We make aids for people who cannot lift a spoon, and two care homes have asked for a desktop feeding robot arm.
A helper sets it on the table, shows it one scoop by hand, and it then feeds the diner.

1. Carry 20 g of food from the bowl to a mouth up to 350 mm above the table and 350 mm out from the arm's turning centre, within 8 s.
2. Let the helper teach the scoop by leading the arm by hand.
3. Carry our depth camera so that it sees spoon and mouth: 90 x 25 x 25 mm, two M3 threads 45 mm apart in its back, USB 3.
4. House our computer board, 85 x 56 mm, holes on 58 x 49 mm.
5. Take our 145 mm spoons, with flat handles 10 to 13 mm wide and 1.5 to 3 mm thick, and our 130 mm bowl, which has a beaded foot ring 70 mm across. Both come off for washing without tools.
6. Stand free on the table, without clamps. The fixed part and bowl fit within 500 x 220 mm.
7. Weigh no more than 850 g without bowl and adapters.
8. Survive a hand leaning with 100 N on the arm's base or on whatever carries the bowl, and a 150 N slap on the stop button.
9. Run from two plug-in adapters, 9 V for the drives and 5 V for the electronics, 79 W together.
10. Have a 22 mm stop button, keyed to IEC 60947-5-1, and a socket for a second stop. Each must cut the drives even if the computer hangs.
11. Work indoors near spilt food; surfaces are wiped clean.
12. We need 20 a year, with materials and bought parts at no more than 700 euros each.
13. We are a small 3D-printing workshop. The printer's bed is 250 x 210 mm, and one person assembles with hand tools.

The designer's answer:

**What a spoonful asks of the arm**

1. **Four axes.** The spoon must turn toward the diner, move out and up, and stay level. That takes a vertical base axis and three parallel horizontal ones: shoulder, elbow and wrist. The shoulder lies 132.5 mm above the table. Two links of 195 mm and 181 mm from wrist to spoon tip give 571 mm straight. The mouth is then reached with the elbow well bent, where the torque is low.

2. **Torque at the shoulder.** I estimate 119 g for each link with the servo at its tip and 146 g for holder, camera and spoon. Their centres lie about 110 and 35 mm from their joints.
   - Spoon at the mouth, 350 mm out and up: (119 x -13 + 119 x 85 + 146 x 204 + 20 x 324) g mm = 0.44 N m.
   - Lifting out of the bowl: (119 x 45 + 119 x 125 + 146 x 190 + 20 x 301) g mm = 0.53 N m.
   - Straight and level: about 1.2 N m.

3. **One bus servo, four times.** It stalls at 1.47 N m, turns at 260 deg/s through 240 degrees and reports its angle. I allow half of stall, 0.74 N m, as lasting torque. Feeding stays below that; a straight arm does not, so it may only pass through that pose. Belts from motors in the box would take the 47 g wrist servo off the forearm, but at the mouth that saves only 0.047 kg x 9.81 x 0.16 m = 0.07 N m. It isn't worth the pulleys. One type also keeps buying simple and cheap. There are no brakes, because the helper must lead the arm by hand.

**Keeping a light box on the table**

4. **The bowl's beam is the outrigger.** The box's feet reach 76.5 mm from the base axis. With the spoon at the mouth, about 1 N downward on it would tip a bare box, yet the elbow, the first servo to give, holds up to (1.47 - 0.52) / 0.373 = 2.5 N. Ballast heavy enough for an arm stretched sideways would add about 0.6 kg. A beam to the bowl puts feet 316 mm out, only 34 mm short of the mouth, and fixes the bowl for the taught scoop. The diner sits at its end.

5. **The beam comes in three pieces.** From the back of the box to the bowl's ring is over 400 mm, too long for the bed. The shell carries the root and is 228.5 mm long. A 70 mm extension and the bowl locator follow on 28 mm spigots with one screw each. A 100 N hand on the middle of the extension bends it by 100 x 106 x 47.5 / 153.5 = 3.3 N m, under 2 MPa in the 1.6 mm tube.

**A base joint that spares its servo**

6. **The lid carries the arm.** An arm screwed straight to the servo's shaft would put its tilting moment and the leaning hand on the servo's small bearings. Instead a hub under the turntable runs on a 57.15 mm thrust bearing. The moving parts weigh about 5 N, which on a ball circle of 24 mm radius resists only 0.12 N m of tilt. The flange would lift at 0.44 N m, so a PTFE washer under the lid holds it down. End play of 0.3 mm lets the printed parts turn freely. It costs 0.3 / (24 + 28.5) x (350 - 24) = 1.9 mm of nod at the spoon.

7. **A spindle with flats carries the turning torque.** Flats with 0.15 mm play would let the arm swing 0.15 / 7 = 0.021 rad each way, 7.5 mm at the mouth. A radial M4 screw with a captive nut takes this up.

**Links that carry load and cables**

8. **The two links are one piece, used twice.** It is a frame 59 x 22.4 mm with two diagonals. Its fork slides over the servo's horn and an idler until both lie in seats. Four M2 screws on a 14 mm circle carry stall torque at 1.47 / (4 x 0.007) = 53 N each, so their holes are drilled to 2.1 mm. The idlers at shoulder and elbow run on 684 ball bearings; the wrist keeps the servo's own plain disc.

9. **Panels close both faces.** They keep most food out and clamp the camera's cable and the servo wires. One screw from the back holds each pair.

**Spoon, camera and bowl**

10. **A sprung lever grips the handle.** Its silicone pad lies behind the pivot, so a pull on the spoon tightens it and a thumb on the nose frees it. The far wall of the slot leans over the handle and wedges it down. Windows open the slot for rinsing. The camera stands above the spoon on the same holder, so both move together. The bowl's bead snaps under three bars.

**Stops and supply**

11. **Both stops cut the drives by wire.** A relay in the servo rail has its coil in series with the stop button, the second stop's socket and the lit power button. The stop button also breaks the 9 V line. When the relay drops it shorts the rail, so the arm sinks against its own motors.

12. **Supply.** The servos get 7 V from a converter. Like the relay, it isn't drawn on the power board yet, and the room for both has to be worked out. Four stalled servos take 4 x 1.5 x 7 = 42 W, inside the 54 W of a 9 V, 6 A adapter. The electronics have 5 V, 5 A.

13. **Leads.** Computer and camera use USB leads. A three-wire trunk feeds the arm servos and the base servo has its own lead, so no 3 A plug carries more than one servo. The trunk is held on each side of every joint it crosses, and the camera's cable in both links and at the holder, with slack between.

**Making twenty a year**

A 2,000 euro mould would add 100 euros a unit for each shape in the first year, and there are 18 plastic shapes. They are printed instead.

- White PLA, printed: floor, shell, lid, beam extension, bowl locator, cradle, spindle, hub, turntable and twelve panels. Box walls are 1.6 mm with ribs, to save mass.
- Black PLA, printed: links lying flat, so the beads follow the load; holder; lever.
- Idler hubs: turned aluminium 6061-T6, for true bearing seats and M2 threads.
- Slide washer and jaw pad: laser-cut PTFE and silicone.
- Release spring: coiled stainless wire.
- Power board: FR4, assembled.
- Bought: servos, bearings, camera, computer, bus board, fan, buttons, sockets, spoon, bowl and screws.

**Assembly and service**

1. Melt in the inserts. Screw the boards to the floor.
2. Fit buttons, sockets and fan to the shell, screw it to the floor and plug in the keyed leads.
3. Centre the servos and set their temperature limits to 50 °C. Put the base servo and spindle in the cradle.
4. Put the nut and the radial screw into the turntable, since the hub closes the nut's slot. Pass the hub with its PTFE washer up through the lid and screw it to the turntable. Add the bearing and cradle, then tighten the radial screw.
5. Lead the cables through the lid and close it. The leads let it be laid aside later.
6. Fit spoon, spring, lever and camera to the holder. Then fit shoulder servo, upper arm, elbow servo, forearm, wrist servo and holder in turn, each servo with its idler.
7. Thread the cables, try every joint, then close the panels.
8. Add beam, locator and bowl. Test both stops.

**Check against the brief**

1. Mouth position and 20 g: reach met, since the level spoon puts the wrist 282 mm from the shoulder and the links span 390; torque to be tested, with 0.53 N m at the shoulder and 0.52 N m at the elbow against an assumed lasting 0.74. Within 8 s: to be tested; seven moves, each at most 240 / 260 = 0.92 s at full speed, take 6.5 s.
2. Teaching by hand: to be tested for effort.
3. Camera: met for its mounting, with two M3 screws 45 mm apart and a USB 3 cable; the view is to be tested.
4. Computer: met, with posts on 58 x 49 mm for the 85 x 56 mm board.
5. Spoons and bowl: both come off without tools. The largest handle fits, as the slot is still 8.3 + 5 = 13.3 mm wide 3 mm up. Grip on the smallest handle, estimated at 8 N, is to be tested.
6. Footprint: met, about 429 x 195 mm over sockets, bowl and stop button. Standing free: met over the beam only, where even a straight arm moves the centre of mass just 1.2 / 9.8 = 0.12 m out, inside the feet at 0.316 m. Stretched beside or behind the box the arm tips it, so the controller forbids that. It can't while a hand leads the arm, so end stops at base and shoulder must keep it over the beam; their angles have to be worked out, and it can no longer park folded back.
7. Mass: missed. The estimate is 493 + 100 + 119 + 119 + 146 = 977 g. With walls already at 1.6 mm I see no cheap way to save 127 g: may the arm weigh 1.1 kg, since the changes listed below add to it?
8. Leaning hand: to be tested; calculated beam stress is low. Slap: to be tested; with the box held, I estimate 16 MPa across the layers against 25. Standing free, the box will slide. The button must move onto the lid, where a slap presses the box down; the lid's strength and the room beside the arm have to be worked out.
9. Supply: met, 54 + 25 = 79 W.
10. Stops: the 22.3 mm hole with its 3.2 mm keyway suits the keyed button and must move with it; the second stop has a 3.5 mm jack. Cutting the drives is planned in the circuit; to be tested on the built board. The arm sinks after a stop; it is not held.
11. Wiping: to be tested; panels and the holder's closed underside serve it, but there are no seals. The lid's open cable slot needs a raised rim or a sleeve, still to be drawn.
12. Volume: suited to printing. Cost: not costed, so the parts have to be priced against the 700 euros before release; printing and one servo type serve it.
13. Bed: met, the longest piece is 228.5 mm, or 238.5 with its brim, on 250; the box is 162 mm wide, on 210. Assembly by one person with hand tools: to be tried on the first arm.

Two more weak spots: a sideways push of about 2 N at the spoon can shift the box, and the converter runs hot if all servos stay stalled. Both are to be tested. Against the push, the box needs feet that grip better and stand further out, since on the present ones it tips at 9.8 x 0.0765 / 0.35 = 2.1 N; they have to be worked out within the 220 mm. A hand-reset thermal switch on the converter, in series with the relay's coil, must cut the drives before the PLA round it softens. It can't feel a single stalled servo, which heats its own PLA mount with 1.5 x 7 = 10.5 W, so the servos' built-in temperature limits are set to 50 °C, since PLA softens from about 55. The switch's seat on the converter has to be worked out. Both settings have to be tested: the servos must let go in time, yet last through a meal.

The model that follows doesn't have these changes yet:

- End stops, button on the lid, thermal switch, converter and relay on the power board, rim or sleeve at the cable slot, wider-set feet with more grip: no release without them.
- Mass: release waits for the buyer's answer.

design.py (build123d, millimetres) builds the pieces and their assembly, and ends with product, the parts list, where each made piece names the folder of its shop programs. Its other words: bodies: what moves as one, the first standing still; joins: how the copies of a body hold; joints: a tree, each at 0 in the pose drawn; after: joints that move first; holds_by: the pair that keeps a setting, or hand, or load; flexible: thin and springy; stops: copies that meet at the end of a range; springs: their two ends; cables: drawn only; order: each copy with the way it comes from, and how far; show: about six seconds of the product at work; comes_out: pulls right out; prop: only held or worked on; yearly: how many are made in a year; spec: the ratings, loads, sizes and flows of such a product; drives: what moves each axis; tools: tool points with their payload. Part 1 of 3:

FILE: design.py
"""Desktop feeding arm: four bus servos, printed links, a depth camera over the spoon."""

import math
from itertools import groupby

from build123d import *


# Axes, and the parked pose (degrees from +x, and above level)
SHOULDER_Z = 132.5
LINK = 195  # shoulder to elbow, and elbow to wrist
YAW, UPPER_ARM, FOREARM, HOLDER = -60, 161.5, 29.2, -11.5
TRAVEL = 240  # of every servo
YAW_FROM, SHOULDER_FROM, WRIST_FROM = -210, -30, -128  # where the travels begin

# Fits, chamfers and clearance holes
PUSH = 0.15  # play on each side
LEAD_IN, EDGE, SEAM = 0.5, 0.4, 0.3  # chamfers
TIGHT = 0.02  # a plug in its socket
M2_HOLE, M3_HOLE, M4_HOLE = 2.1, 3.4, 4.5  # the M2 holes are drilled close, so that their screws carry the joints' torque in shear
M3_SINK, M4_SINK = 6.72, 8.96  # heads to ISO 10642
M3_INSERT, M4_INSERT = (4, 4), (5, 6)  # hole and length; the knurl that melts into the hole's wall is 0.5 larger
PILOT_25, PILOT_29 = 2, 2.3  # for thread-forming screws
SUNK_SCREW, SUNK_HOLE, SUNK_HEAD = (2.5, 12), 2.7, 5  # countersunk thread-forming screws of panels and hub
TIE_W, TIE_T, TIE_HEAD, TIE_SLOT = 2.5, 1, (5, 4.7, 3.6), (3.2, 1.6)  # cable tie 2.5 x 100
SADDLE_W, SADDLE_H, SADDLE_L, SADDLE_GAP = 4.5, 3, 7, 1.3  # a tie holds the arm's three wires on it

# Box
BOX, BOX_R = 162, 16
FLOOR_Z, SHELL_Z, LID_Z, TOP_Z = 2, 5.6, 80, 85
LID_EDGE, CORNER_PITCH, LID_SCREW_PROUD = 4, 140, 0.8
WALL, FLOOR_SKIN, LID_SKIN, LID_RIB = 1.6, 1, 1.2, 2
LIP_L, LIP_W, LIP_H = 102, 1.6, 3.6  # locating lips of lid and floor
POST_D, POST_H = 10, 11  # bosses for the lid's screws
FLOOR_PITCH, FLOOR_BOSS, FLOOR_PAD = (151, 114), 8, 16  # the floor's screws
WALL_RIB, WALL_RIB_T, FLOOR_RIB, FLOOR_RIB_PITCH = 11, 2, 1.2, 42
RIB_FOOT, RIB_FOOT_L = 3.5, 22  # the stop button's ribs end in feet, which spread a slap along the wall and the lips
SLOT_L, SLOT_W, SLOT_R, SLOT_Y = 21, 11, 3, -54.5
LID_SADDLE = (45, -25, 70)  # under a rib
FOOT_D, FOOT_PITCH, FOOT_MID = 8, (153, 130), 74  # two feet at each corner, out at the rim, and one under each wall
CONTROL_Z, STOP_Y, BUTTON_Y, PORT_Y = 39.5, 6.5, 47, -29
STOP_HOLE, BUTTON_HOLE = 22.3, 19.4
STOP_KEY, STOP_KEYWAY = 3.2, 24.1  # keyway to IEC 60947-5-1
PORT_W, PORT_H, PORT_SINK = 17, 8.5, 3
PORT_DEEP, PORT_PAD, PORT_PITCH, PORT_FLANGE, PORT_BODY = 8, (32, 12), 26, 2, 14
REAR_Z, DC_X, JACK_X, DC_HOLE, JACK_HOLE = 62, -28, -6, 12.4, 6.4  # rear sockets
FAN_X, FAN_Z = 35, 36
VENT_W, VENT_PITCH, VENT_H, VENT_Y, VENTS = 3, 5, 26, -25, 9

# Beam and bowl locator
BEAM_W, BEAM_TOP, BEAM_R, BEAM_BLEND = 35, 38, 8, 7
SEAM_Y = -147.5
BORE_Z, SPIGOT_L, SPIGOT_PLAY, KEEL_W, KEEL_H = 7.8, 28, 0.2, 7, 8.5  # sockets and spigots
EXTENSION_L, SHOULDER_T = 70, 2
BOWL_Y, BOWL_FOOT, BOWL_RIM, BOWL_H, BOWL_WALL = -280, 90, 130, 38, 1
BEAD_D, BEAD_H, BEAD = 70, 4.6, 0.6  # the bowl's foot ring and its bead
RING_WALL, RING_H, RING_FLOOR, RING_HOLE, RING_EDGE = 2, 8, 2.4, 80, 0.8
NECK_H, CATCH_T, CATCHES = 10, 1.2, 3  # the neck, and bars that snap over the bead
RING_Z = BORE_Z + SPIGOT_PLAY
PAD_D, PAD_EAR, PAD_H, PADS = 10, 12, 4, [(0, 50), (-36, -36), (36, -36)]  # the locator's feet

# Bus servo: origin on the output axis, tail toward -x, horn toward -y
SERVO_NOSE, SERVO_TAIL, SERVO_W = 10.5, 33.5, 22.9
SERVO_FACE, SERVO_BULGE, BULGE_W, SERVO_SEAM = 11.5, 14, 16.6, 7.5
MOUNT_X, MOUNT_PITCH, MOUNT_DEEP, MOUNT_PAD = 31, 18, 7, 3.6
CASE_SCREW_X = 8.2
HORN_D, HORN_FACE, HORN_T, HORN_PCD = 20, 17.5, 3, 14
HORN_HUB, HORN_HUB_FACE = 9, 12.5
SPLINE_D, SPLINE_ROOT, SPLINE_TEETH, SPLINE_TIP, OUTPUT_END = 5.9, 5.3, 25, 16.3, 5  # 25T servo spline
STUB_D, STUB_SHOULDER, STUB_END = 3.98, 12.6, 17.2  # the idler slides on this stub to suit its fork
SOCKET_X, SOCKET_Z, SOCKET_FLOOR = -17, 3.5, 9
PLUG_L, PLUG_W, PLUG_TOP, PIN_PITCH = 9.8, 3.8, 14.5, 2.5  # three-pin 5264 housing

# Lugs that hold a servo's tail, on the turntable and on each link
LUG_IN, LUG_OUT, LUG_H, LUG_BAR, LUG_EYE = SERVO_FACE + PUSH, 19.5, 10, 2.3, 3.2
LUG_TIP_IN, LUG_TIP_OUT, LUG_KNEE = 8.5, 9.5, 3.5

# Base joint
TABLE_D, TABLE_Z, TABLE_EDGE, TABLE_LUG, TABLE_BLEND = 54, 86.2, 1.5, 13, 2
TABLE_TOP = SHOULDER_Z - SERVO_TAIL
TABLE_SADDLE = (0, 18, 109.4)  # behind the shoulder servo
# The hub's flange runs between the thrust bearing below and a slide washer under the lid, which together take the arm's tilting moment
SEAT_Z, END_PLAY, SLIDE_T, FLANGE_D, FLANGE_T = 81.6, 0.3, 0.5, 57, 3
JOURNAL_D, LID_BORE, SLIDE_PLAY = 40, 42, 0.2  # the servo centres the hub, so the lid stands well clear of it
HUB_PCD, HUB_PIN, HUB_PIN_H, HUB_PIN_SLOT, HUB_SINK = 30, 4, 3, 4.7, 4
THRUST_OD, THRUST_ID, THRUST_WASHER, THRUST_BALL, THRUST_BALLS = 57.15, 38.1, 1, 4, 20  # 1-1/2 x 2-1/4 in
THRUST_SEAT, THRUST_ROOM, COLLAR_D = 57.6, 59.2, 63  # the seat holds the lower washer only
THRUST_TOP = SEAT_Z - END_PLAY - SLIDE_T - FLANGE_T
CRADLE_Z = THRUST_TOP - 2 * THRUST_WASHER - THRUST_BALL
CRADLE_T, CRADLE_SEAT, CRADLE_H, CRADLE_WALL, CRADLE_PITCH, CRADLE_BOSS = 4, 5.4, 13.4, 2, 50, 9.5
CRADLE_PIN, CRADLE_PIN_X, CRADLE_PIN_SLOT, CRADLE_SINK = 4, 34, 5.3, 2
CRADLE_HOLE = 3.6  # M3 to ISO 273 coarse, since the pins locate the cradle
BASE_SERVO_Z = CRADLE_Z - CRADLE_SEAT - SERVO_FACE
SPINDLE_Z = BASE_SERVO_Z + HORN_FACE
SPINDLE_D, SPINDLE_FLATS, SPINDLE_H, SPINDLE_BORE = 22, 17, 25.4, 5.8  # the bore centres it on the horn screw's head
SPIDER_T, SPIDER_RIM = 1, 1.2  # the spindle's collar, which centres cage and upper washer
POCKET_IN, POCKET_OUT, POCKET_H, POCKET_ARC = 19, 25, 7.4, 80  # under the turntable
SET_SCREW_Z, SET_SCREW_WAY, SET_SCREW_HOLE = 92.5, -45, 4.3
SET_SCREW_L, SET_SCREW_TIP, SET_SCREW_POINT, SET_NUT, SET_NUT_H, SET_NUT_AT = 20, 7, 3.1, 7, 5, 12

# Links
LINK_W, LINK_H, LINK_R = 59, 22.4, 18
LINK_END = LINK - SERVO_TAIL
CHEEK_IN, BOSS_D, ACCESS_D = 21.5, 21, 7
NEST_PLAY, NEST_D, NEST_DEEP, NEST_ARC = 0.1, 25, 2, 90  # a fork slides on until horn and idler lie in these seats
HEAD_D, HEAD_SINK = 4.3, 1.6
MOUTH_X = 24.5
TRUSS_APEX, TRUSS_SPREAD, TRUSS_ANGLE = 69.5, 4.7, 47.5  # the two diagonals
PANEL_INSET, PANEL_GAP, PANEL_START, PANEL_T, PANEL_R = 4.5, 4.1, 27.5, 1.4, 1
PANEL_LAP, PANEL_PLAY, RIB_W, RIB_H, BACK_T = 0.8, 0.2, 1, 2, 1
PANEL_POSTS = {"root": (46, 18), "middle": (TRUSS_APEX, -4.5), "tip": (135, 2)}  # one screw from the back holds each pair
PANEL_POST, PANEL_BOSS = 6, 7
BRAID_Y, TRUNK_Y, CLAMP_L, CLAMP_W, CLAMP_GAPS = 4.8, 9.6, 4, 5, (3.2, 1.2)  # jaws that grip the camera's cable and the servos' wires
WINDOW_Y, WINDOW_L, WINDOW_H, WINDOW_CORNER = 7, 20, 16, 5.4  # cable way through the diagonals
EXIT_X, EXIT_Y, EXIT_W, EXIT_H, EXIT_STEP = LINK_END - LINK_R, 23.1, 7, 17.2, 0.8  # cable way through the tip, which passes a USB-C plug
FLUTE_W, FLUTE_H, FLUTES = 6, 16.8, [(-1, 32, 108), (1, 32, 56), (1, 84, EXIT_X)]  # channels inside the rails: side, from, to; the last opens into the cable way
BEARING_ID, BEARING_OD, BEARING_W = 4, 9, 4  # ball bearing 684
BEARING_SEAT = BEARING_OD + 0.03  # for retaining compound
IDLER_W, IDLER_LIP, IDLER_EDGE = 4.5, 7.5, 0.3
IDLER_Y = HORN_FACE - IDLER_W
STUB_HOLE, STUB_FLOOR = 4.4, 1.2  # in the idler's cheek

# Holder, in the wrist's frame
WALL_X0, WALL_X1 = 24.5, 31
RISER_W, RISER_TOP, RISER_R, RISER_BEVEL = 55, 31, 4, (3, 6)
PLATE_W, PLATE_STEP, PLATE_END, PLATE_R = 56.6, 67.5, 109.5, 6
NOSE_FAR = 19.5
TAPER_X = (34, 52)  # the far side narrows here
FLANK_Y = -11.5  # behind the lever
SLOT_Z, SLOT_H = -10.2, 3.8  # for flat handles 10 to 13 wide and 1.5 to 3 thick; the far wall leans over the handle and wedges it down
SLOT_NEAR, SLOT_FAR, NEAR_EAVES, FAR_EAVES, FUNNEL_L, FUNNEL = -8.3, 7, 3, 1, 4, 1.2
FLUSH_WINDOWS, JAW_WINDOW = [(36, 41), (48, 86.5)], (71, 86.5)  # they open the slot from above for rinsing, and to the lever
CAMERA_Z = 25.5
CAMERA_PITCH, CAMERA_THREAD, CAMERA_SINK = 45, 3.5, 3.5  # the camera's two M3, which take 3 mm of screw
SHELF_X, SHELF_Y, SHELF_Z, SHELF_T, SHELF_TIE = 14, 50, 22.5, 4, 19  # the camera's plug is tied to it
# The jaw lies behind the pivot, so that a pull on the spoon draws it tighter and a push eases it; pressing the lever's nose frees the spoon
PIVOT, KNUCKLE_D, KNUCKLE_H = (92, -18), 11, 4.2
PIVOT_D, PIVOT_L, PIVOT_HEAD, PIVOT_HEAD_H, PIVOT_THREAD = 4, 4, 7, 3, 4  # shoulder screw
LEVER_X, LEVER_TOE = 69.5, 108
LEVER_SWING, LEVER_SPARE = 11, 15  # degrees open, and further shut on a narrower handle
LEVER_SIDE = [(LEVER_X, -27), (73, -31.5), (81, -33), (91, -31), (100, -26.5), (107, -25.5)]
LEVER_NOSE = [(111.5, -23.5), (112.5, -19)]
JAW_X, JAW_L, JAW_Y, JAW_Z = 78, 11, -9, -10
GRIP_D, GRIP_FLAT, GRIP_T, GRIP_SQUEEZE = 8, 2.5, 3, 0.2  # the jaw's silicone pad
SPRING_X, SPRING_Z, SPRING_SEAT, SPRING_MOUTH, SPRING_SINK = 103, -5.6, 5.6, 8, 2
SPRING_D, SPRING_WIRE, SPRING_COILS, SPRING_FITTED, SPRING_FREE = 5, 0.7, 12, 14.5, 21.5

# Spoon, in the wrist's frame; rows: x, half width, height of the rim, hollow, thickness
HANDLE_X, HANDLE_W, HANDLE_T, NECK_X, NECK_W = 36, 12, 2, 95, 9
SPOON_ROWS = [(110, NECK_W / 2, SLOT_Z + HANDLE_T, 0.05, HANDLE_T), (116, 4.2, -8.1, 0.3, 2), (122, 4.5, -8.2, 0.7, 2), (128, 6.5, -9.1, 1.7, 1.8),
              (134, 11.5, -9.9, 3.6, 1.4), (141, 16, -10.2, 5.5, 1.2), (150, 18, -9.8, 6.9, 1.2), (160, 17, -8.9, 7, 1.2), (169, 13.5, -8.3, 5, 1.2),
              (176, 8.5, -8.1, 2.2, 1.2), (179.5, 4.5, -8.1, 0.6, 1.1), (181, 1.2, -8.1, 0.05, 1)]

# Depth camera: origin in the middle of its back, looking along +x; rows: x, width, height
CAMERA_ROWS = [(4, 90, 25), (10, 89.4, 24.6), (18, 86.8, 22.4), (25, 82.5, 19)]
COVER_ROWS = [(0, 84, 19), (1.5, 88, 23), (3.7, 89.8, 24.8)]  # the domed rear cover
GRILLE_X, GRILLE_L, GRILLE_W, GRILLE_Z, GRILLE_SLOT, GRILLE_PITCH, GRILLE_SLOTS = 14, 57, 4, 12.1, (2.8, 1.2), 2.5, 22  # vents, above and below
SYNC_CAP_AT, SYNC_CAP, SYNC_CAP_TOP, TRIPOD_X = (8, -20), (11, 5), 13.6, 8
CAMERA_RIM, GLASS_T, LENS_DEEP = 1.3, 0.8, 4
LENSES = [(-32.5, 8), (-17.5, 10), (11.5, 14.5), (32.5, 10)]  # colour, infrared, projector, infrared: y and diameter
CAMERA_PORT_X, CAMERA_PORT_FACE = 9, 44

# Boards on the floor
BOARD_Z, BOARD_T, BOARD_POST, BOARD_HOLE = 11.6, 1.6, 6, 2.7
PI_AT, PI_L, PI_W, PI_HOLES, PI_HOLES_X = (35, 17), 85, 56, (58, 49), -10  # Raspberry Pi 4 B
PI_USB2_Y, PI_USB3_Y, PI_LAN_Y, PI_USB_Z, PI_PORT_X, PI_POWER_X = -19, -1, 17.75, (4, 12.5), 44.5, -31.3
CARD, CARD_AT = (15, 11, 0.8), (5 - PI_L / 2, 0, -0.2)  # microSD
GPIO_X, GPIO_Y, GPIO_PITCH, GPIO_PIN, GPIO_BASE = -10, 24.5, 2.54, 0.64, 2.5
GPIO_PLUG, GPIO_KEY = (55.4, 6, 9), (4, 1.6)  # it covers all 40 pins
FENCE_Y, FENCE_L, FENCE_T, FENCE_H = 28.4, 12, 1.6, 9  # the key of a plug that is turned round meets this fence
BUS_AT, BUS_L, BUS_W, BUS_HOLES = (-38, -51), 50, 38, (43, 31)
BUS_USB_Y, BUS_SOCKETS, BUS_TERMINAL = -7, [(10, 12), (10, 5)], (-8, 14)
POWER_AT, POWER_L, POWER_W, POWER_HOLES, POWER_R = (-33, 41), 56, 48, (48, 40), 2
# Shrouded JST headers: pitch, length past the end pins, the body's two sides, height, and height with the plug in
SERIES = {"VH": (3.96, 2.92, (-5.2, 4.5), 9.7, 16.5), "XH": (2.5, 2.45, (-3.4, 2.35), 7, 9.8), "PH": (2, 1.95, (-2.8, 1.7), 6, 8)}
SOCKET_WALL, SOCKET_BASE, PLUG_KEY, VH_HOLE, VH_PEG, VH_PEG_AT = 0.6, 1, 1, 1.7, 1.45, (-1.5, 3.4)
# Series, pins and the middle of the pins; no plug fits another's socket, and J4 takes a servo lead
POWER_PLUGS = {"J1": ("VH", 2, (7, -4.5)), "J2": ("PH", 4, (20.5, -6)), "J3": ("VH", 4, (7, 15)), "J5": ("XH", 4, (20.5, 4.5)), "J6": ("PH", 3, (22.4, 12)), "J7": ("VH", 3, (7, -16.5))}
J4_AT, J4_H = (21.5, -13), 6
USB_A, USB_C, USB_DEEP = (12, 4.5), (8.3, 2.5), 6.5  # plug shells to the USB standard
A_GRIP, C_GRIP, ELBOW_GRIP, ELBOW_LEG = (15, 7, 18), (11, 6, 15), (11, 6, 9), 4
ADAPTER, ADAPTER_LEG = (11, 7, 12), 7

# Stop button, for a 22 mm panel hole
STOP_D, STOP_COLLAR, STOP_COLLAR_H, STOP_RING = 22, 28, 13.5, 7
STOP_STEM, STOP_HEAD, STOP_UNDER, STOP_RISE = 24.5, 40, 28.5, 32.5
STOP_TRAVEL, STOP_NECK, STOP_NUT, STOP_NUT_H, STOP_DEEP = 4, 13, 29, 6, 47
STOP_BLOCK_W, STOP_BLOCK_L, STOP_WIRE_AT = 10, 38, 39

# Lit button, for a 19 mm panel hole
BUTTON_D, BUTTON_HEAD, BUTTON_HEAD_H, BUTTON_CAP, BUTTON_RING = 19, 22, 2, 14.5, 16.9
BUTTON_TRAVEL, BUTTON_THREAD, BUTTON_DEEP, BUTTON_TAB = 2.5, 16, 30, 7
BUTTON_TABS = [(0, -4.75), (0, 4.75), (-4.75, 0), (4.75, 0)]  # lamp, then contact

# Rear sockets and fan
DC_NECK, DC_FLATS, DC_FLANGE, DC_DEEP, DC_NUT, DC_TAG = 12, 11, 13.8, 14, 14, 4.5
DC_TAGS = [(-2.5, 0), (2.5, 0)]
JACK_NECK, JACK_NECK_L, JACK_BODY, JACK_DEEP, JACK_NUT, JACK_TAG = 6, 4.5, (9, 10.5), 10, 8, 3.5
JACK_TAGS = [(-2.8, 3), (0, -3), (2.8, 3)]
FAN_S, FAN_T, FAN_PITCH, FAN_HOLE, FAN_BORE, FAN_HUB, FAN_BLADES, FAN_ARM = 40, 10, 32, 3.5, 37.4, 21, 7, 2

UP = (Align.CENTER, Align.CENTER, Align.MIN)
DOWN = (Align.CENTER, Align.CENTER, Align.MAX)
AHEAD = (Align.MIN, Align.CENTER, Align.CENTER)
BEHIND = (Align.MAX, Align.CENTER, Align.CENTER)
BELOW = (0, 0, -1)


def grid(dx, dy, x=0, y=0):
    return [(x + i * dx / 2, y + j * dy / 2) for i in (-1, 1) for j in (-1, 1)]


def ring(radius, count, start=0):
    return [(radius * math.cos(a := math.radians(start + 360 * k / count)), radius * math.sin(a)) for k in range(count)]


def across(y):
    """The plane at y, with x to the right and z up; it faces -y."""
    return Plane.XZ.offset(-y)


def facing(place, normal, x_dir=None):
    return Location(Plane(place, x_dir=x_dir, z_dir=normal))


def side(y):
    """The place on a joint's axis at y, facing outward."""
    return facing((0, y, 0), (0, y, 0), (1, 0, 0))


def at(frame, x=0, y=0, z=0):
    return list((frame * Pos(x, y, z)).position)


def way(frame, x, y, z):
    return list((frame * Pos(x, y, z)).position - frame.position)


# The links' frames: x along the link, y along the joint's axis
WORLD = Location()
TURN = Rot(0, 0, YAW)
UPPER = TURN * Pos(0, 0, SHOULDER_Z) * Rot(0, -UPPER_ARM, 0)
FORE = UPPER * Pos(LINK, 0, 0) * Rot(0, UPPER_ARM - FOREARM, 0)
HAND = FORE * Pos(LINK, 0, 0) * Rot(0, FOREARM - HOLDER, 0)
SERVOS = [facing((0, 0, BASE_SERVO_Z), (1, 0, 0), (0, -1, 0)), TURN * Pos(0, 0, SHOULDER_Z) * Rot(0, -90, 0), UPPER * Pos(LINK, 0, 0), FORE * Pos(LINK, 0, 0)]
OUTPUTS = [TURN * facing((0, 0, BASE_SERVO_Z), (0, 1, 0), (1, 0, 0)), UPPER, FORE, HAND]

# Places in the box
STOP = facing((-BOX / 2, STOP_Y, CONTROL_Z), (-1, 0, 0), (0, 0, 1))
BUTTON = facing((-BOX / 2, BUTTON_Y, CONTROL_Z), (-1, 0, 0), (0, 0, 1))
PORT = facing((PORT_DEEP - BOX / 2, PORT_Y, CONTROL_Z), (1, 0, 0), (0, 1, 0))
DC = facing((DC_X, BOX / 2, REAR_Z), (0, 1, 0), (1, 0, 0))
JACK = facing((JACK_X, BOX / 2 - WALL, REAR_Z), (0, 1, 0), (1, 0, 0))
FAN = facing((FAN_X, BOX / 2 - WALL - FAN_T, FAN_Z), (0, 1, 0), (0, 0, 1))
PI = Pos(*PI_AT, BOARD_Z) * Rot(0, 0, -90)
BUS = Pos(*BUS_AT, BOARD_Z)
POWER = Pos(*POWER_AT, BOARD_Z)
CAMERA = HAND * Pos(WALL_X1, 0, CAMERA_Z)
ADAPTER_PORT = facing((ADAPTER[0] / 2 + ADAPTER_LEG, 0, ADAPTER[2] / 2), (1, 0, 0), (0, 0, 1))
CORNERS = grid(CORNER_PITCH, CORNER_PITCH)
CRADLE_SCREWS = grid(CRADLE_PITCH, CRADLE_PITCH)
FLOOR_SCREWS = grid(*FLOOR_PITCH)
FEET = grid(*FOOT_PITCH) + grid(*FOOT_PITCH[::-1]) + ring(FOOT_MID, 4)
HORN_HOLES = ring(HORN_PCD / 2, 4)
MOUNTS = (-MOUNT_PITCH / 2, MOUNT_PITCH / 2)
BOARD_SCREWS = [at(board, x, y)[:2] for board, holes in ((PI, grid(*PI_HOLES, PI_HOLES_X)), (BUS, grid(*BUS_HOLES)), (POWER, grid(*POWER_HOLES))) for x, y in holes]
LOCATOR_Y = SEAM_Y - EXTENSION_L
HUB_SCREWS, HUB_PINS = ring(HUB_PCD / 2, 4, SET_SCREW_WAY + 45), ring(HUB_PCD / 2, 2, SET_SCREW_WAY + 90)
SET_SCREW = Rot(0, 0, SET_SCREW_WAY) * facing((0, 0, SET_SCREW_Z), (1, 0, 0), (0, 0, 1))
SADDLES = [facing(LID_SADDLE, BELOW, (1, 0, 0)), Pos(TABLE_SADDLE)]
GRIP = Pos(JAW_X, -HANDLE_W / 2 - GRIP_D / 2, JAW_Z)


# ---- Box and beam

INSIDE = BOX / 2 - WALL
RIM_IN = INSIDE - PUSH - LIP_W


def lip_outline(z):
    """The four lips of lid or floor, which stand inside the shell."""
    with BuildSketch(Plane.XY.offset(z)) as lips:
        with PolarLocations(RIM_IN + LIP_W / 2, 4):
            Rectangle(LIP_W, LIP_L)
    return lips.sketch


def beam_outline(y, less=0.0, bottom=SHELL_Z):
    """The beam's section at y, smaller by less at the sides and the top."""
    with BuildSketch(across(y)) as beam:
        with Locations((0, bottom)):
            Rectangle(BEAM_W - 2 * less, BEAM_TOP - less - bottom, align=(Align.CENTER, Align.MIN))
        fillet(beam.vertices().group_by(Axis.Y)[-1], BEAM_R - less)
    return beam.sketch


def bore_outline(y, less=0.0):
    return beam_outline(y, WALL + less, BORE_Z + less)


def corner_boss():
    """It hangs in a corner of the shell, on a slope that prints; x runs along the diagonal."""
    reach = BOX_R - 0.9 * WALL - (BOX_R - (BOX - CORNER_PITCH) / 2) * math.sqrt(2)
    with BuildPart() as boss:
        with BuildSketch():
            Circle(POST_D / 2)
            Rectangle(reach, POST_D, align=(Align.MIN, Align.CENTER))
        extrude(amount=-POST_H - POST_D / 2 - reach)
        split(bisect_by=Plane((-POST_D / 2, 0, -POST_H), z_dir=(1, 0, 1)))
    return boss.part


def wall_rib(feet=False):
    """It stands on a wall at x = 0, clear of the lips."""
    low, high = SHELL_Z + LIP_H + 1, LID_Z - LIP_H - 1
    with BuildPart() as rib:
        with BuildSketch(Plane.XZ):
            Polygon((0, low), (WALL_RIB, low + WALL_RIB), (WALL_RIB, high - WALL_RIB), (0, high), align=None)
        extrude(amount=WALL_RIB_T / 2, both=True)
        if feet:  # their flanks slope like the rib's ends, so that they print
            with BuildSketch(Plane.XZ):
                with Locations((0, low), (0, high - 2 * RIB_FOOT)):
                    Polygon((0, 0), (RIB_FOOT, RIB_FOOT), (0, 2 * RIB_FOOT), align=None)
            extrude(amount=RIB_FOOT_L / 2, both=True)
    return rib.part


def make_shell():
    """Its beam points along +x, the long way of the printer's bed."""
    with BuildPart() as shell:
        with BuildSketch(Plane.XY.offset(SHELL_Z)):
            RectangleRounded(BOX, BOX, BOX_R)
        extrude(amount=LID_Z - SHELL_Z)
        extrude(beam_outline(-BOX / 2), amount=-SEAM_Y - BOX / 2)
        root = [e for e in shell.edges() if abs(e.center().Y + BOX / 2) < 0.01 and abs(e.center().X) < BEAM_W and SHELL_Z + 1 < e.center().Z < BEAM_TOP + 1]
        fillet(root, BEAM_BLEND)
        chamfer(shell.faces().sort_by(Axis.Y)[0].edges(), EDGE)
        with BuildSketch(Plane.XY.offset(SHELL_Z)):
            RectangleRounded(2 * INSIDE, 2 * INSIDE, BOX_R - WALL)
        extrude(amount=LID_Z - SHELL_Z, mode=Mode.SUBTRACT)
        # bosses for the inserts of lid and floor, and ribs beside stop button and beam
        with Locations((0, 0, LID_Z)):
            with PolarLocations(CORNER_PITCH / math.sqrt(2), 4, 45):
                add(corner_boss())
                Cylinder(M4_INSERT[0] / 2, M4_INSERT[1] + 3, align=DOWN, mode=Mode.SUBTRACT)
        with BuildSketch(Plane.XY.offset(SHELL_Z)):
            with Locations(*grid(2 * INSIDE, FLOOR_PITCH[1])):
                SlotOverall(2 * INSIDE - FLOOR_PITCH[0] + FLOOR_BOSS, FLOOR_BOSS)
            Rectangle(BOX - WALL, BOX - WALL, mode=Mode.INTERSECT)
            with Locations(*FLOOR_SCREWS):
                Circle(M3_INSERT[0] / 2, mode=Mode.SUBTRACT)
        extrude(amount=M3_INSERT[1] + 2)
        with Locations(*[(-INSIDE, STOP_Y + y * (STOP_NUT / 2 + 3), 0) for y in (-1, 1)]):
            add(wall_rib(feet=True))
        with Locations(*[Pos(x * BEAM_W / 2, -INSIDE) * Rot(0, 0, 90) for x in (-1, 1)]):
            add(wall_rib())
        # socket for the beam extension
        extrude(bore_outline(SEAM_Y), amount=SEAM_Y + INSIDE, mode=Mode.SUBTRACT)
        loft([bore_outline(SEAM_Y, -EDGE), bore_outline(SEAM_Y + EDGE)], mode=Mode.SUBTRACT)
        with Locations((0, SEAM_Y + SPIGOT_L / 2, SHELL_Z)):
            Cylinder(M3_HOLE / 2, BORE_Z - SHELL_Z, align=UP, mode=Mode.SUBTRACT)
        # left wall: two buttons and the 5 V port, with a pad for its socket
        with BuildSketch(across(PORT_Y)):
            face, low, high = PORT_DEEP - BOX / 2, CONTROL_Z - PORT_PAD[1] / 2, CONTROL_Z + PORT_PAD[1] / 2
            Polygon((-INSIDE, low + WALL - PORT_DEEP), (face, low), (face, high), (-INSIDE, high), align=None)
        extrude(amount=PORT_PAD[0] / 2, both=True)
        with Locations(PORT):
            Box(PORT_W, PORT_H, PORT_DEEP, align=DOWN, mode=Mode.SUBTRACT)
            with GridLocations(PORT_PITCH, 0, 2, 1):
                Cylinder(PILOT_25 / 2, PORT_DEEP - 1.2, align=DOWN, mode=Mode.SUBTRACT)
        for place, hole in ((STOP, STOP_HOLE), (BUTTON, BUTTON_HOLE)):
            with Locations(place):
                Cylinder(hole / 2, WALL, align=DOWN, mode=Mode.SUBTRACT)
        with Locations(STOP):  # the keyway takes the twist that releases the button
            Box(STOP_KEYWAY - STOP_HOLE / 2, STOP_KEY, WALL, align=(Align.MIN, Align.CENTER, Align.MAX), mode=Mode.SUBTRACT)
        # rear wall: 9 V socket, harness stop socket and fan grille
        with BuildSketch(across(BOX / 2)):
            with Locations((FAN_X, FAN_Z)):
                with GridLocations(VENT_PITCH, 0, 7, 1):
                    Rectangle(VENT_W, FAN_BORE)
                Circle(FAN_BORE / 2, mode=Mode.INTERSECT)
                with GridLocations(FAN_PITCH, FAN_PITCH, 2, 2):
                    Circle(M3_HOLE / 2)
            with Locations((DC_X, REAR_Z)):
                Circle(DC_HOLE / 2)
                with GridLocations(0, DC_FLATS + 2 * PUSH + 2, 1, 2):
                    Rectangle(DC_HOLE, 2, mode=Mode.SUBTRACT)
            with Locations((JACK_X, REAR_Z)):
                Circle(JACK_HOLE / 2)
        extrude(amount=WALL, mode=Mode.SUBTRACT)
        # right wall: air outlet
        with BuildSketch(Plane.YZ.offset(INSIDE)):
            with Locations((VENT_Y, FAN_Z)):
                with GridLocations(VENT_PITCH, 0, VENTS, 1):
                    SlotOverall(VENT_H, VENT_W, rotation=90)
        extrude(amount=WALL, mode=Mode.SUBTRACT)
        add(shell.part.solid().rotate(Axis.Z, 90), mode=Mode.REPLACE)
    return shell.part


def make_floor():
    top = FLOOR_Z + FLOOR_SKIN
    with BuildPart() as floor:
        with BuildSketch(Plane.XY.offset(FLOOR_Z)):
            RectangleRounded(BOX, BOX, BOX_R)
        extrude(amount=SHELL_Z - FLOOR_Z)
        chamfer(floor.edges().group_by(Axis.Z)[0] + floor.edges().group_by(Axis.Z)[-1], EDGE)
        with BuildSketch(Plane.XY.offset(top)):  # pockets between ribs
            RectangleRounded(2 * RIM_IN, 2 * RIM_IN, BOX_R + FOOT_D)
            with GridLocations(FLOOR_RIB_PITCH, 0, 3, 1):
                Rectangle(FLOOR_RIB, BOX, mode=Mode.SUBTRACT)
            with Locations(*[(math.copysign(BOX / 4, x), y) for x, y in BOARD_SCREWS]):  # a cross rib braces each pair of posts
                Rectangle(BOX / 2, FLOOR_RIB, mode=Mode.SUBTRACT)
            with Locations(*FLOOR_SCREWS):
                Circle(FLOOR_PAD / 2, mode=Mode.SUBTRACT)
            with Locations(*ring(FOOT_MID, 4)):
                Circle(FOOT_D / 2 + 1, mode=Mode.SUBTRACT)
        extrude(amount=SHELL_Z - top, mode=Mode.SUBTRACT)
        extrude(lip_outline(SHELL_Z), amount=LIP_H)
        chamfer(floor.edges().group_by(Axis.Z)[-1], EDGE)
        with Locations(*[(x, y, top) for x, y in BOARD_SCREWS]):  # posts for the boards
            Cylinder(BOARD_POST / 2, BOARD_Z - top, align=UP)
            with Locations((0, 0, 1)):
                Cylinder(PILOT_25 / 2, BOARD_Z, align=UP, mode=Mode.SUBTRACT)
        with Locations(PI * Pos(GPIO_X, FENCE_Y, FENCE_H)):
            Box(FENCE_L, FENCE_T, BOARD_Z + FENCE_H - top, align=(Align.CENTER, Align.MIN, Align.MAX))
        with Locations(*[facing((x, y, FLOOR_Z), BELOW) for x, y in FLOOR_SCREWS]):
            CounterSinkHole(M3_HOLE / 2, M3_SINK / 2, depth=SHELL_Z - FLOOR_Z, counter_sink_angle=90)
    return floor.part


def saddle(high):
    """A post with a slot for a cable tie; the wires lie along x on its top, at z = 0."""
    with BuildPart() as post:
        Box(SADDLE_L, SADDLE_W, high, align=DOWN)
        chamfer(post.edges().group_by(Axis.Z)[-1].filter_by(Axis.Y), LEAD_IN)
        with Locations((0, 0, -SADDLE_H)):
            Box(TIE_SLOT[0], SADDLE_W, TIE_SLOT[1], align=DOWN, mode=Mode.SUBTRACT)
    return post.part


def lid_ribs():
    """Two ribs through the cradle's bosses, deepest there."""
    with BuildPart() as ribs:
        with BuildSketch(across(-CRADLE_PITCH / 2), across(CRADLE_PITCH / 2)):
            Polygon((0, CRADLE_Z), (CRADLE_PITCH / 2, CRADLE_Z), (RIM_IN, LID_Z - LIP_H + EDGE), (RIM_IN, TOP_Z - LID_SKIN), (0, TOP_Z - LID_SKIN), align=None)
            mirror(about=Plane.YZ)
        extrude(amount=LID_RIB / 2, both=True)
    return ribs.part


def make_lid():
    under = TOP_Z - LID_SKIN
    with BuildPart() as lid:
        with BuildSketch(Plane.XY.offset(LID_Z)):
            RectangleRounded(BOX, BOX, BOX_R)
        extrude(amount=TOP_Z - LID_Z)
        fillet(lid.edges().group_by(Axis.Z)[-1], LID_EDGE)
        chamfer(lid.edges().group_by(Axis.Z)[0], SEAM)
        with BuildSketch(Plane.XY.offset(LID_Z)):  # pocket, with a pad at each screw and a collar round the slot
            Rectangle(2 * RIM_IN, 2 * RIM_IN)
            for x, y in CORNERS:
                with Locations((x + math.copysign(POST_D / 2, x), y + math.copysign(POST_D / 2, y))):
                    RectangleRounded(2 * POST_D, 2 * POST_D, POST_D / 2, mode=Mode.SUBTRACT)
            with Locations((0, SLOT_Y)):
                RectangleRounded(SLOT_L + 2 * WALL, SLOT_W + 2 * WALL, SLOT_R + WALL, mode=Mode.SUBTRACT)
        extrude(amount=under - LID_Z, mode=Mode.SUBTRACT)
        extrude(lip_outline(LID_Z), amount=-LIP_H)
        chamfer(lid.edges().group_by(Axis.Z)[0], EDGE)
        with PolarLocations(0, 2, 0, 180):
            add(lid_ribs())
        with BuildSketch(Plane.XY.offset(CRADLE_Z)):  # seat of the thrust bearing, with bosses for the cradle
            Circle(COLLAR_D / 2)
            with Locations(*CRADLE_SCREWS, *ring(CRADLE_PIN_X, 2)):
                Circle(CRADLE_BOSS / 2)
        extrude(amount=under - CRADLE_Z)
        with Locations((0, 0, CRADLE_Z)):
            with Locations(*CRADLE_SCREWS):
                Cylinder(M3_INSERT[0] / 2, M3_INSERT[1] + 2, align=UP, mode=Mode.SUBTRACT)
            with Locations(*ring(CRADLE_PIN_X, 2)):
                Cylinder(CRADLE_PIN / 2, CRADLE_T - 1, align=DOWN)
        chamfer(lid.edges().group_by(Axis.Z)[0], LEAD_IN)
        with BuildSketch(Plane.XZ):  # room for bearing, hub and slide washer
            seat, room, lip = THRUST_SEAT / 2, THRUST_ROOM / 2, CRADLE_Z + THRUST_WASHER
            Polygon((0, CRADLE_Z), (seat + SEAM, CRADLE_Z), (seat, CRADLE_Z + SEAM), (seat, lip), (room, lip + room - seat), (room, SEAT_Z), (0, SEAT_Z), align=None)
        revolve(axis=Axis.Z, mode=Mode.SUBTRACT)
        with Locations((0, 0, TOP_Z)):
            CounterSinkHole(LID_BORE / 2, LID_BORE / 2 + EDGE, depth=TOP_Z - LID_Z, counter_sink_angle=90)
            with Locations(*CORNERS):
                CounterSinkHole(M4_HOLE / 2, M4_SINK / 2 - LID_SCREW_PROUD, depth=TOP_Z - LID_Z, counter_sink_angle=90)
        with Locations(SADDLES[0]):
            Box(SADDLE_L, SADDLE_W, under - LID_SADDLE[2], align=DOWN, mode=Mode.SUBTRACT)
            add(saddle(under - LID_SADDLE[2]))
        with BuildSketch(Plane.XY.offset(LID_Z)):
            with Locations((0, SLOT_Y)):
                RectangleRounded(SLOT_L, SLOT_W, SLOT_R)
        extrude(amount=TOP_Z - LID_Z, mode=Mode.SUBTRACT)
        rims = lid.edges(Select.LAST).group_by(Axis.Z)
        chamfer(rims[0] + rims[-1], LEAD_IN)  # the cables slide over these edges
    return lid.part


def keel(y):
    """The bar inside a spigot that takes its screw; the spigot's shoulder lies at y."""
    with BuildPart() as bar:
        with BuildSketch(Plane.YZ):
            start, end = y + SPIGOT_L / 2 - KEEL_W / 2, y + SPIGOT_L / 2 + KEEL_W / 2
            Polygon((start - KEEL_H, RING_Z), (end, RING_Z), (end, RING_Z + KEEL_H), (start, RING_Z + KEEL_H), align=None)
        extrude(amount=KEEL_W / 2, both=True)
    return bar.part


def make_beam_extension():
    """Its shoulder lies at y = 0, its spigot points to +y."""
    hollow = SPIGOT_PLAY + WALL
    with BuildPart() as beam:
        extrude(beam_outline(0), amount=EXTENSION_L)
        chamfer(beam.faces().filter_by(Axis.Y).edges(), EDGE)
        extrude(bore_outline(0, SPIGOT_PLAY), amount=-SPIGOT_L)
        chamfer(beam.faces().sort_by(Axis.Y)[-1].edges(), LEAD_IN)
        loft([bore_outline(-EXTENSION_L, -EDGE), bore_outline(EDGE - EXTENSION_L), bore_outline(-SHOULDER_T - 2 * hollow), bore_outline(-SHOULDER_T, hollow), bore_outline(SPIGOT_L, hollow)],
             ruled=True, mode=Mode.SUBTRACT)
        add(keel(0))
        with Locations((0, SPIGOT_L / 2, RING_Z)):
            Cylinder(PILOT_29 / 2, KEEL_H, align=UP, mode=Mode.SUBTRACT)
        with Locations((0, SPIGOT_L / 2 - EXTENSION_L, SHELL_Z)):
            Cylinder(M3_HOLE / 2, BORE_Z - SHELL_Z, align=UP, mode=Mode.SUBTRACT)
    return beam.part


def make_bowl_locator():
    """The bowl's middle lies on the z axis."""
    shoulder, seat, floor, top = LOCATOR_Y - BOWL_Y, BOWL_FOOT / 2 + 0.5, RING_Z + RING_FLOOR, RING_Z + RING_H
    flare = (BOWL_RIM - BOWL_FOOT) / 2 / BOWL_H
    with BuildPart() as locator:
        with Locations((0, 0, RING_Z)):
            Cone(seat + RING_WALL - flare * RING_FLOOR, seat + RING_WALL + flare * (top - floor), RING_H, align=UP)
            fillet(locator.edges().group_by(Axis.Z)[-1], RING_EDGE)
            with Locations(*PADS):
                Cylinder(PAD_EAR / 2, PAD_H, align=UP)
            with Locations((0, shoulder)):
                Box(BEAM_W, shoulder - RING_HOLE / 2 + BEAM_R, NECK_H, align=(Align.CENTER, Align.MAX, Align.MIN))
        extrude(beam_outline(shoulder, bottom=RING_Z), amount=SHOULDER_T)
        extrude(bore_outline(shoulder, SPIGOT_PLAY), amount=-SPIGOT_L)
        chamfer(locator.faces().sort_by(Axis.Y)[-1].edges(), LEAD_IN)
        with BuildSketch(across(shoulder)):  # the spigot is a channel, open at the top
            half, gap, eaves = BEAM_W / 2 - 2 * WALL - SPIGOT_PLAY, BEAM_W / 2 - BEAM_R, BEAM_TOP - BEAM_R
            Polygon((0, floor), (half, floor), (half, eaves), (gap, eaves + half - gap), (gap, BEAM_TOP), (0, BEAM_TOP), align=None)
            mirror(about=Plane.YZ)
        extrude(amount=-SPIGOT_L, mode=Mode.SUBTRACT)
        add(keel(shoulder))
        with Locations((0, 0, floor)):
            Cone(seat, seat + flare * BOWL_H, BOWL_H, align=UP, mode=Mode.SUBTRACT)
        with BuildSketch(Plane.XY.offset(floor)):
            Circle(RING_HOLE / 2)
            with PolarLocations((BEAD_D + CATCH_T) / 2, CATCHES, -90):
                Rectangle(CATCH_T, RING_HOLE, mode=Mode.SUBTRACT)
        extrude(amount=-RING_FLOOR, mode=Mode.SUBTRACT)
        with Locations((0, shoulder + SPIGOT_L / 2, RING_Z)):
            Cylinder(PILOT_29 / 2, KEEL_H, align=UP, mode=Mode.SUBTRACT)
    return locator.part


# ---- Base joint

def pin_seats(z, pins, d, slot):
    """Seats for two pins: a round hole locates the first, and a slot along their line only clocks the second."""
    first, second = pins
    with BuildSketch(Plane.XY.offset(z)) as seats:
        with Locations(first):
            Circle(d / 2 + PUSH)
        with Locations(second):
            SlotOverall(slot, d + 2 * PUSH, rotation=math.degrees(math.atan2(second[1] - first[1], second[0] - first[0])))
    return seats.sketch


def make_servo_cradle():
    """The face that carries the thrust bearing lies at z = 0; the servo's tail points to +y."""
    middle, long = (SERVO_TAIL - SERVO_NOSE) / 2, SERVO_TAIL + SERVO_NOSE + 2 * PUSH
    with BuildPart() as cradle:
        with BuildSketch():
            Circle(COLLAR_D / 2)
            with Locations(*CRADLE_SCREWS, *ring(CRADLE_PIN_X, 2)):
                Circle(CRADLE_BOSS / 2)
            with PolarLocations(0, 2, 45, 180):
                Rectangle(CRADLE_PITCH * math.sqrt(2), CRADLE_BOSS)
            Rectangle(2 * CRADLE_PIN_X, CRADLE_BOSS)
        extrude(amount=-CRADLE_T)
        with BuildSketch():
            with Locations((0, middle)):
                RectangleRounded(SERVO_W + 2 * (PUSH + CRADLE_WALL), long + 2 * CRADLE_WALL, CRADLE_WALL)
        extrude(amount=-CRADLE_H)
        with Locations((0, middle, -CRADLE_SEAT)):
            Box(SERVO_W + 2 * PUSH, long, CRADLE_H, align=DOWN, mode=Mode.SUBTRACT)
        chamfer(cradle.faces().sort_by(Axis.Z)[0].inner_wires()[0].edges(), LEAD_IN)
        with BuildSketch(Plane.XY.offset(-CRADLE_SEAT)):  # room for the case's raised side
            Rectangle(BULGE_W + 0.6, MOUNT_X + 0.3, align=(Align.CENTER, Align.MIN))
            with Locations(*[(x, MOUNT_X) for x in MOUNTS]):
                Circle(LUG_EYE, mode=Mode.SUBTRACT)
        extrude(amount=SERVO_BULGE - SERVO_FACE + 0.4, mode=Mode.SUBTRACT)
        Cylinder(SPINDLE_D / 2 + 0.4, CRADLE_H, align=DOWN, mode=Mode.SUBTRACT)
        with Locations(*[(x, MOUNT_X) for x in MOUNTS]):
            CounterBoreHole(M2_HOLE / 2, HEAD_D / 2, CRADLE_SINK, depth=CRADLE_SEAT)
        with Locations(*CRADLE_SCREWS):
            Hole(CRADLE_HOLE / 2)
        extrude(pin_seats(0, ring(CRADLE_PIN_X, 2), CRADLE_PIN, CRADLE_PIN_SLOT), amount=-CRADLE_T, mode=Mode.SUBTRACT)
    return cradle.part


def spindle_outline(play=0.0):
    with BuildSketch() as outline:
        Circle(SPINDLE_D / 2 + play)
        Rectangle(SPINDLE_FLATS + 2 * play, 2 * SPINDLE_D, rotation=SET_SCREW_WAY, mode=Mode.INTERSECT)
    return outline.sketch


def make_spindle():
    grip, collar, rim = LINK_W / 2 - HEAD_SINK - HORN_FACE, THRUST_ID / 2 - PUSH, THRUST_TOP - SEAM - SPINDLE_Z
    with BuildPart() as spindle:
        extrude(spindle_outline(), amount=SPINDLE_H)
        chamfer(spindle.edges().group_by(Axis.Z)[-1], EDGE)
        with BuildSketch(Plane.XZ):  # the collar's foot keeps clear of the lower washer, which stands still
            inner = collar - SPIDER_RIM
            Polygon((0, 0), (inner, 0), (collar, SPIDER_RIM), (collar, rim - SEAM), (collar - SEAM, rim), (inner, rim), (inner, SPIDER_T + LEAD_IN), (inner - LEAD_IN, SPIDER_T), (0, SPIDER_T), align=None)
        revolve(axis=Axis.Z)
        with Locations(facing((0, 0, 0), BELOW)):
            CounterSinkHole(SPINDLE_BORE / 2, SPINDLE_BORE / 2 + SEAM, counter_sink_angle=90)
        with Locations(*[(x, y, SPINDLE_H) for x, y in HORN_HOLES]):
            CounterBoreHole(M2_HOLE / 2, HEAD_D / 2, SPINDLE_H - grip)
        with Locations(Rot(0, 0, SET_SCREW_WAY) * Pos(SET_SCREW_TIP, 0, SET_SCREW_Z - SET_SCREW_HOLE - SPINDLE_Z)):  # the set screw takes up the play of the flats here
            Box(SPINDLE_D, SET_SCREW_HOLE, SPINDLE_H, align=(Align.MIN, Align.CENTER, Align.MIN), mode=Mode.SUBTRACT)
    return spindle.part

def make_hub():
    with BuildPart() as hub:
        with Locations((0, 0, THRUST_TOP)):
            Cylinder(FLANGE_D / 2, FLANGE_T, align=UP)
            Cylinder(JOURNAL_D / 2, TABLE_Z - THRUST_TOP, align=UP)
        extrude(Pos(0, 0, THRUST_TOP) * spindle_outline(PUSH), amount=TABLE_Z - THRUST_TOP, mode=Mode.SUBTRACT)
        chamfer(hub.edges().group_by(Axis.Z)[0] + hub.faces().sort_by(Axis.Z)[-1].outer_wire().edges(), LEAD_IN)
        with Locations(*[(x, y, TABLE_Z) for x, y in HUB_PINS]):
            Cylinder(HUB_PIN / 2, HUB_PIN_H, align=UP)
        chamfer(hub.edges().group_by(Axis.Z)[-1], LEAD_IN)
        with Locations(*[facing((x, y, THRUST_TOP + HUB_SINK), BELOW) for x, y in HUB_SCREWS]):
            CounterSinkHole(SUNK_HOLE / 2, SUNK_HEAD / 2, counter_sink_angle=90)
            Cylinder(SUNK_HEAD / 2 + PUSH, HUB_SINK, align=UP, mode=Mode.SUBTRACT)
    return hub.part


def make_slide_washer():
    return washer(FLANGE_D, JOURNAL_D + 2 * SLIDE_PLAY, SLIDE_T)


def lug_outline(plane, foot, knee):
    """A pair of pointed lugs and the bar between them; y runs up from the face that the servo's tail stands on."""
    with BuildSketch(plane) as pair:
        Polygon((LUG_TIP_IN, -4), (foot, -4), (foot, knee), (LUG_TIP_OUT, LUG_H), (LUG_TIP_IN, LUG_H), align=None)
        with Locations((MOUNT_PITCH / 2, SERVO_TAIL - MOUNT_X)):
            Circle(LUG_EYE)
        with Locations((0, -4)):
            Rectangle(LUG_TIP_IN, LUG_BAR + 4, align=Align.MIN)
        Polygon((0, -4), (foot, -4), (foot, knee), (LUG_TIP_OUT, LUG_H), (0, LUG_H), align=None, mode=Mode.INTERSECT)
        mirror(about=Plane.YZ)
    return pair.sketch


def lugs(foot, knee):
    """The two pairs of lugs that take a servo's tail; they stand on z = 0, with a lead-in at their tips."""
    with BuildPart() as pairs:
        for y in (LUG_OUT, -LUG_IN):
            extrude(lug_outline(across(y), foot, knee), amount=LUG_OUT - LUG_IN)
        with BuildSketch(Plane.YZ):
            Polygon((-LUG_IN, LUG_H - 2 * LEAD_IN), (LUG_IN, LUG_H - 2 * LEAD_IN), (LUG_IN + LEAD_IN, LUG_H), (-LUG_IN - LEAD_IN, LUG_H), align=None)
        extrude(amount=foot, both=True, mode=Mode.SUBTRACT)
    return pairs.part


def make_turntable():
    with BuildPart() as table:
        with Locations((0, 0, TABLE_Z)):
            Cylinder(TABLE_D / 2, TABLE_TOP - TABLE_Z, align=UP)
        fillet(table.edges().group_by(Axis.Z)[-1], TABLE_EDGE)
        extrude(Pos(0, 0, TABLE_Z) * spindle_outline(PUSH), amount=TABLE_TOP - TABLE_Z, mode=Mode.SUBTRACT)
        chamfer(table.edges().group_by(Axis.Z)[0], EDGE)
        for quarter in (1, 2, 3):  # pockets with pointed roofs
            with BuildSketch(Plane.XZ.rotated((0, 0, SET_SCREW_WAY + 90 * quarter - POCKET_ARC / 2))):
                eaves, half = TABLE_Z + POCKET_H, (POCKET_OUT - POCKET_IN) / 2
                Polygon((POCKET_IN, TABLE_Z), (POCKET_OUT, TABLE_Z), (POCKET_OUT, eaves), (POCKET_IN + half, eaves + half), (POCKET_IN, eaves), align=None)
            revolve(axis=Axis.Z, revolution_arc=POCKET_ARC, mode=Mode.SUBTRACT)
        with Locations((0, 0, TABLE_TOP)):
            add(lugs(TABLE_LUG, 0))
        fillet([e for e in table.edges().filter_by(Axis.Y) if abs(abs(e.center().X) - TABLE_LUG) < 0.01 and abs(e.center().Z - TABLE_TOP) < 0.01], TABLE_BLEND)
        with Locations(SADDLES[1]):
            add(saddle(TABLE_SADDLE[2] - TABLE_TOP))
        with BuildSketch(Plane.XZ):
            with Locations(*[(x, SHOULDER_Z - MOUNT_X) for x in MOUNTS]):
                Circle(M2_HOLE / 2)
        extrude(amount=LUG_OUT, both=True, mode=Mode.SUBTRACT)
        with Locations(*[facing((x, y, TABLE_Z), BELOW) for x, y in HUB_SCREWS]):
            Hole(PILOT_25 / 2, SUNK_SCREW[1] + THRUST_TOP + HUB_SINK - TABLE_Z + 1)
        extrude(pin_seats(TABLE_Z, HUB_PINS, HUB_PIN, HUB_PIN_SLOT), amount=HUB_PIN_H + LEAD_IN, mode=Mode.SUBTRACT)
        with BuildSketch(Plane(SET_SCREW)):
            Circle(SET_SCREW_HOLE / 2)
        extrude(amount=TABLE_D, mode=Mode.SUBTRACT)
        with BuildSketch(Plane(SET_SCREW).offset(SET_NUT_AT + SET_NUT_H)):  # slot for the set screw's nut, which the hub closes from below
            RegularPolygon(SET_NUT / 2 + PUSH, 6, major_radius=False)
            Rectangle(SET_SCREW_Z - TABLE_Z, SET_NUT + 2 * PUSH, align=(Align.MAX, Align.CENTER))
        extrude(amount=-SET_NUT_H - 2 * PUSH, mode=Mode.SUBTRACT)
    return table.part


# ---- Links

PANEL_Y = LINK_W / 2 - PANEL_INSET


def diagonal(which, y, off):
    """The x of the first (-1) or second (1) diagonal at y, off to the side of its middle line."""
    angle = math.radians(TRUSS_ANGLE)
    return TRUSS_APEX + which * (TRUSS_SPREAD + (PANEL_Y - y) / math.tan(angle)) + off / math.sin(angle)


def bay_outline(bay, less=0.0):
    """The outline of the "root", "middle" or "tip" panel, smaller by less all round."""
    y, off, start, end = PANEL_Y - less, PANEL_GAP / 2 + less, PANEL_START + less, LINK_END - PANEL_INSET - less
    meets = lambda off: y - (diagonal(-1, y, off) - start) * math.tan(math.radians(TRUSS_ANGLE))
    with BuildSketch() as outline:
        if bay == "root":
            Polygon((start, y), (start, meets(-off)), (diagonal(-1, y, -off), y), align=None)
        elif bay == "middle":
            Polygon((start, -y), (diagonal(1, -y, -off), -y), (diagonal(1, y, -off), y), (diagonal(-1, y, off), y), (start, meets(off)), align=None)
        else:
            Polygon((diagonal(1, -y, off), -y), (end, -y), (end, y), (diagonal(1, y, off), y), align=None)
            fillet(outline.vertices().group_by(Axis.X)[-1], LINK_R - PANEL_INSET - less)
        if not less:
            fillet([v for v in outline.vertices() if v.X < end - LINK_R], PANEL_R)
    return outline.sketch


def duct_outline(x, y, wide, high):
    """A cable way along the link, pointed above and below so that it prints."""
    with BuildSketch(Plane.YZ.offset(x)) as duct:
        w, h = wide / 2, high / 2
        Polygon((y + w, w - h), (y + w, h - w), (y, h), (y - w, h - w), (y - w, w - h), (y, -h), align=None)
    return duct.sketch


def fork_holes(sink):
    """What is cut from both cheeks of a fork: four screw holes round an access hole, which has a floor on the idler's side."""
    with BuildPart() as holes:
        with Locations(side(-LINK_W / 2)):
            Cylinder(ACCESS_D / 2, LINK_W / 2, align=DOWN)
        with Locations(side(LINK_W / 2)):
            Cylinder(ACCESS_D / 2, LINK_W / 2 - HORN_FACE - STUB_FLOOR, align=DOWN)
            Cylinder(STUB_HOLE / 2, LINK_W / 2, align=DOWN)
        with Locations(side(-LINK_W / 2), side(LINK_W / 2)):
            with Locations(*HORN_HOLES):
                Cylinder(M2_HOLE / 2, LINK_W / 2, align=DOWN)
                if sink:
                    Cylinder(HEAD_D / 2, sink, align=DOWN)
    return holes.part


def fork_bosses():
    with BuildPart() as bosses:
        with Locations(side(-HORN_FACE), side(HORN_FACE)):
            Cylinder(BOSS_D / 2, CHEEK_IN - HORN_FACE, align=UP)
        chamfer([e for e in bosses.edges() if abs(abs(e.center().Y) - HORN_FACE) < 0.01], LEAD_IN)
        with BuildSketch(Plane.XY.rotated((0, -NEST_ARC / 2, 0))):  # seats for horn and idler
            seat, lip = HORN_D / 2 + NEST_PLAY, HORN_FACE - NEST_DEEP
            Polygon((seat, lip), (NEST_D / 2, lip), (NEST_D / 2, CHEEK_IN), (seat - 1, CHEEK_IN), (seat - 1, HORN_FACE), (seat, HORN_FACE), align=None)
            mirror(about=Plane.XZ)
        revolve(axis=Axis.Y, revolution_arc=NEST_ARC)
    return bosses.part


def make_link():
    inner, off, slant = PANEL_Y - PANEL_LAP, -PANEL_GAP / 2 - PANEL_LAP, math.radians(TRUSS_ANGLE)
    foot = inner - (diagonal(-1, inner, off) - MOUTH_X) * math.tan(slant)
    with BuildPart() as link:
        with BuildSketch(Plane.XZ):
            Rectangle(LINK_END, LINK_H, align=(Align.MIN, Align.CENTER))
            Circle(LINK_H / 2)
        extrude(amount=LINK_W / 2, both=True)
        fillet(link.edges().filter_by(Axis.Z).group_by(Axis.X)[-1], LINK_R)
        chamfer([e for e in link.edges() if e.center().X < LINK_END - 0.01 and abs(e.center().Y) > 1 and abs(e.center().Z) > 1 or e.geom_type == GeomType.CIRCLE], EDGE)
        with Locations(Pos(LINK_END, 0, 0) * Rot(0, 90, 0)):
            add(lugs(LINK_H / 2, LUG_KNEE))
        with BuildSketch():  # the fork's mouth and the root bay; the step between them holds the root panels' ribs
            step = PANEL_START + PANEL_LAP
            Polygon((-LINK_H, -CHEEK_IN), (MOUTH_X, -CHEEK_IN), (MOUTH_X, foot), (diagonal(-1, inner, off), inner), (step, inner), (step, CHEEK_IN), (-LINK_H, CHEEK_IN), align=None)
        extrude(amount=LINK_H, both=True, mode=Mode.SUBTRACT)
        for bay in ("middle", "tip"):
            extrude(bay_outline(bay, PANEL_LAP), amount=LINK_H, both=True, mode=Mode.SUBTRACT)
        add(fork_bosses())
        add(fork_holes(HEAD_SINK), mode=Mode.SUBTRACT)
        with BuildSketch(Plane.XZ):
            with Locations(*[(LINK - MOUNT_X, z) for z in MOUNTS]):
                Circle(M2_HOLE / 2)
        extrude(amount=LUG_OUT, both=True, mode=Mode.SUBTRACT)
        for which in (-1, 1):
            with BuildSketch(Plane((diagonal(which, WINDOW_Y, 0), WINDOW_Y, 0), (math.cos(slant), -which * math.sin(slant), 0), (math.sin(slant), which * math.cos(slant), 0))) as window:
                Rectangle(WINDOW_L, WINDOW_H)
                chamfer(window.vertices(), WINDOW_CORNER)
            extrude(amount=PANEL_GAP, both=True, mode=Mode.SUBTRACT)
        for rail, start, end in FLUTES:
            extrude(duct_outline(start, rail * inner, FLUTE_W, FLUTE_H), amount=end - start, mode=Mode.SUBTRACT)
        extrude(duct_outline(EXIT_X, EXIT_Y, EXIT_W, EXIT_H), amount=LINK_R, mode=Mode.SUBTRACT)
        extrude(duct_outline(LINK_END - LINK_R / 2 - 1, EXIT_Y + EXIT_STEP, EXIT_W + 2 * EXIT_STEP, EXIT_H + 2 * EXIT_STEP), amount=LINK_R, mode=Mode.SUBTRACT)  # blunts its mouth
    return link.part


def panel(bay, back):
    """It lies on z = 0, and its rib goes into the link's window; a front panel's post reaches the back panel's boss."""
    thick = BACK_T if back else PANEL_T
    with BuildPart() as cover:
        extrude(bay_outline(bay), amount=-thick)
        extrude(bay_outline(bay, PANEL_LAP + PANEL_PLAY), amount=RIB_H)
        chamfer(cover.edges().group_by(Axis.Z)[-1], 0.3)
        with BuildSketch():
            add(bay_outline(bay, PANEL_LAP + PANEL_PLAY))
            offset(amount=-RIB_W, kind=Kind.INTERSECTION)
        extrude(amount=RIB_H, mode=Mode.SUBTRACT)
        if bay == "middle":
            for y, gap in zip((BRAID_Y, TRUNK_Y), CLAMP_GAPS):
                with Locations((TRUSS_APEX, y)):
                    Box(CLAMP_L, CLAMP_W, (LINK_H - gap) / 2, align=UP)
        if back:
            with Locations(PANEL_POSTS[bay]):
                Cylinder(PANEL_BOSS / 2, RIB_H, align=UP)
            with Locations(facing((*PANEL_POSTS[bay], -thick), BELOW)):
                CounterSinkHole(SUNK_HOLE / 2, SUNK_HEAD / 2, counter_sink_angle=90)
            mirror(about=Plane.XY, mode=Mode.REPLACE)
        else:
            with Locations((*PANEL_POSTS[bay], LINK_H - RIB_H)):
                Cylinder(PANEL_POST / 2, LINK_H - RIB_H, align=DOWN)
                Cylinder(PILOT_25 / 2, SUNK_SCREW[1] - RIB_H, align=DOWN, mode=Mode.SUBTRACT)
    return cover.part


def make_root_panel_front():
    return panel("root", False)


def make_middle_panel_front():
    return panel("middle", False)


def make_tip_panel_front():
    return panel("tip", False)


def make_root_panel_back():
    return panel("root", True)


def make_middle_panel_back():
    return panel("middle", True)


def make_tip_panel_back():
    return panel("tip", True)
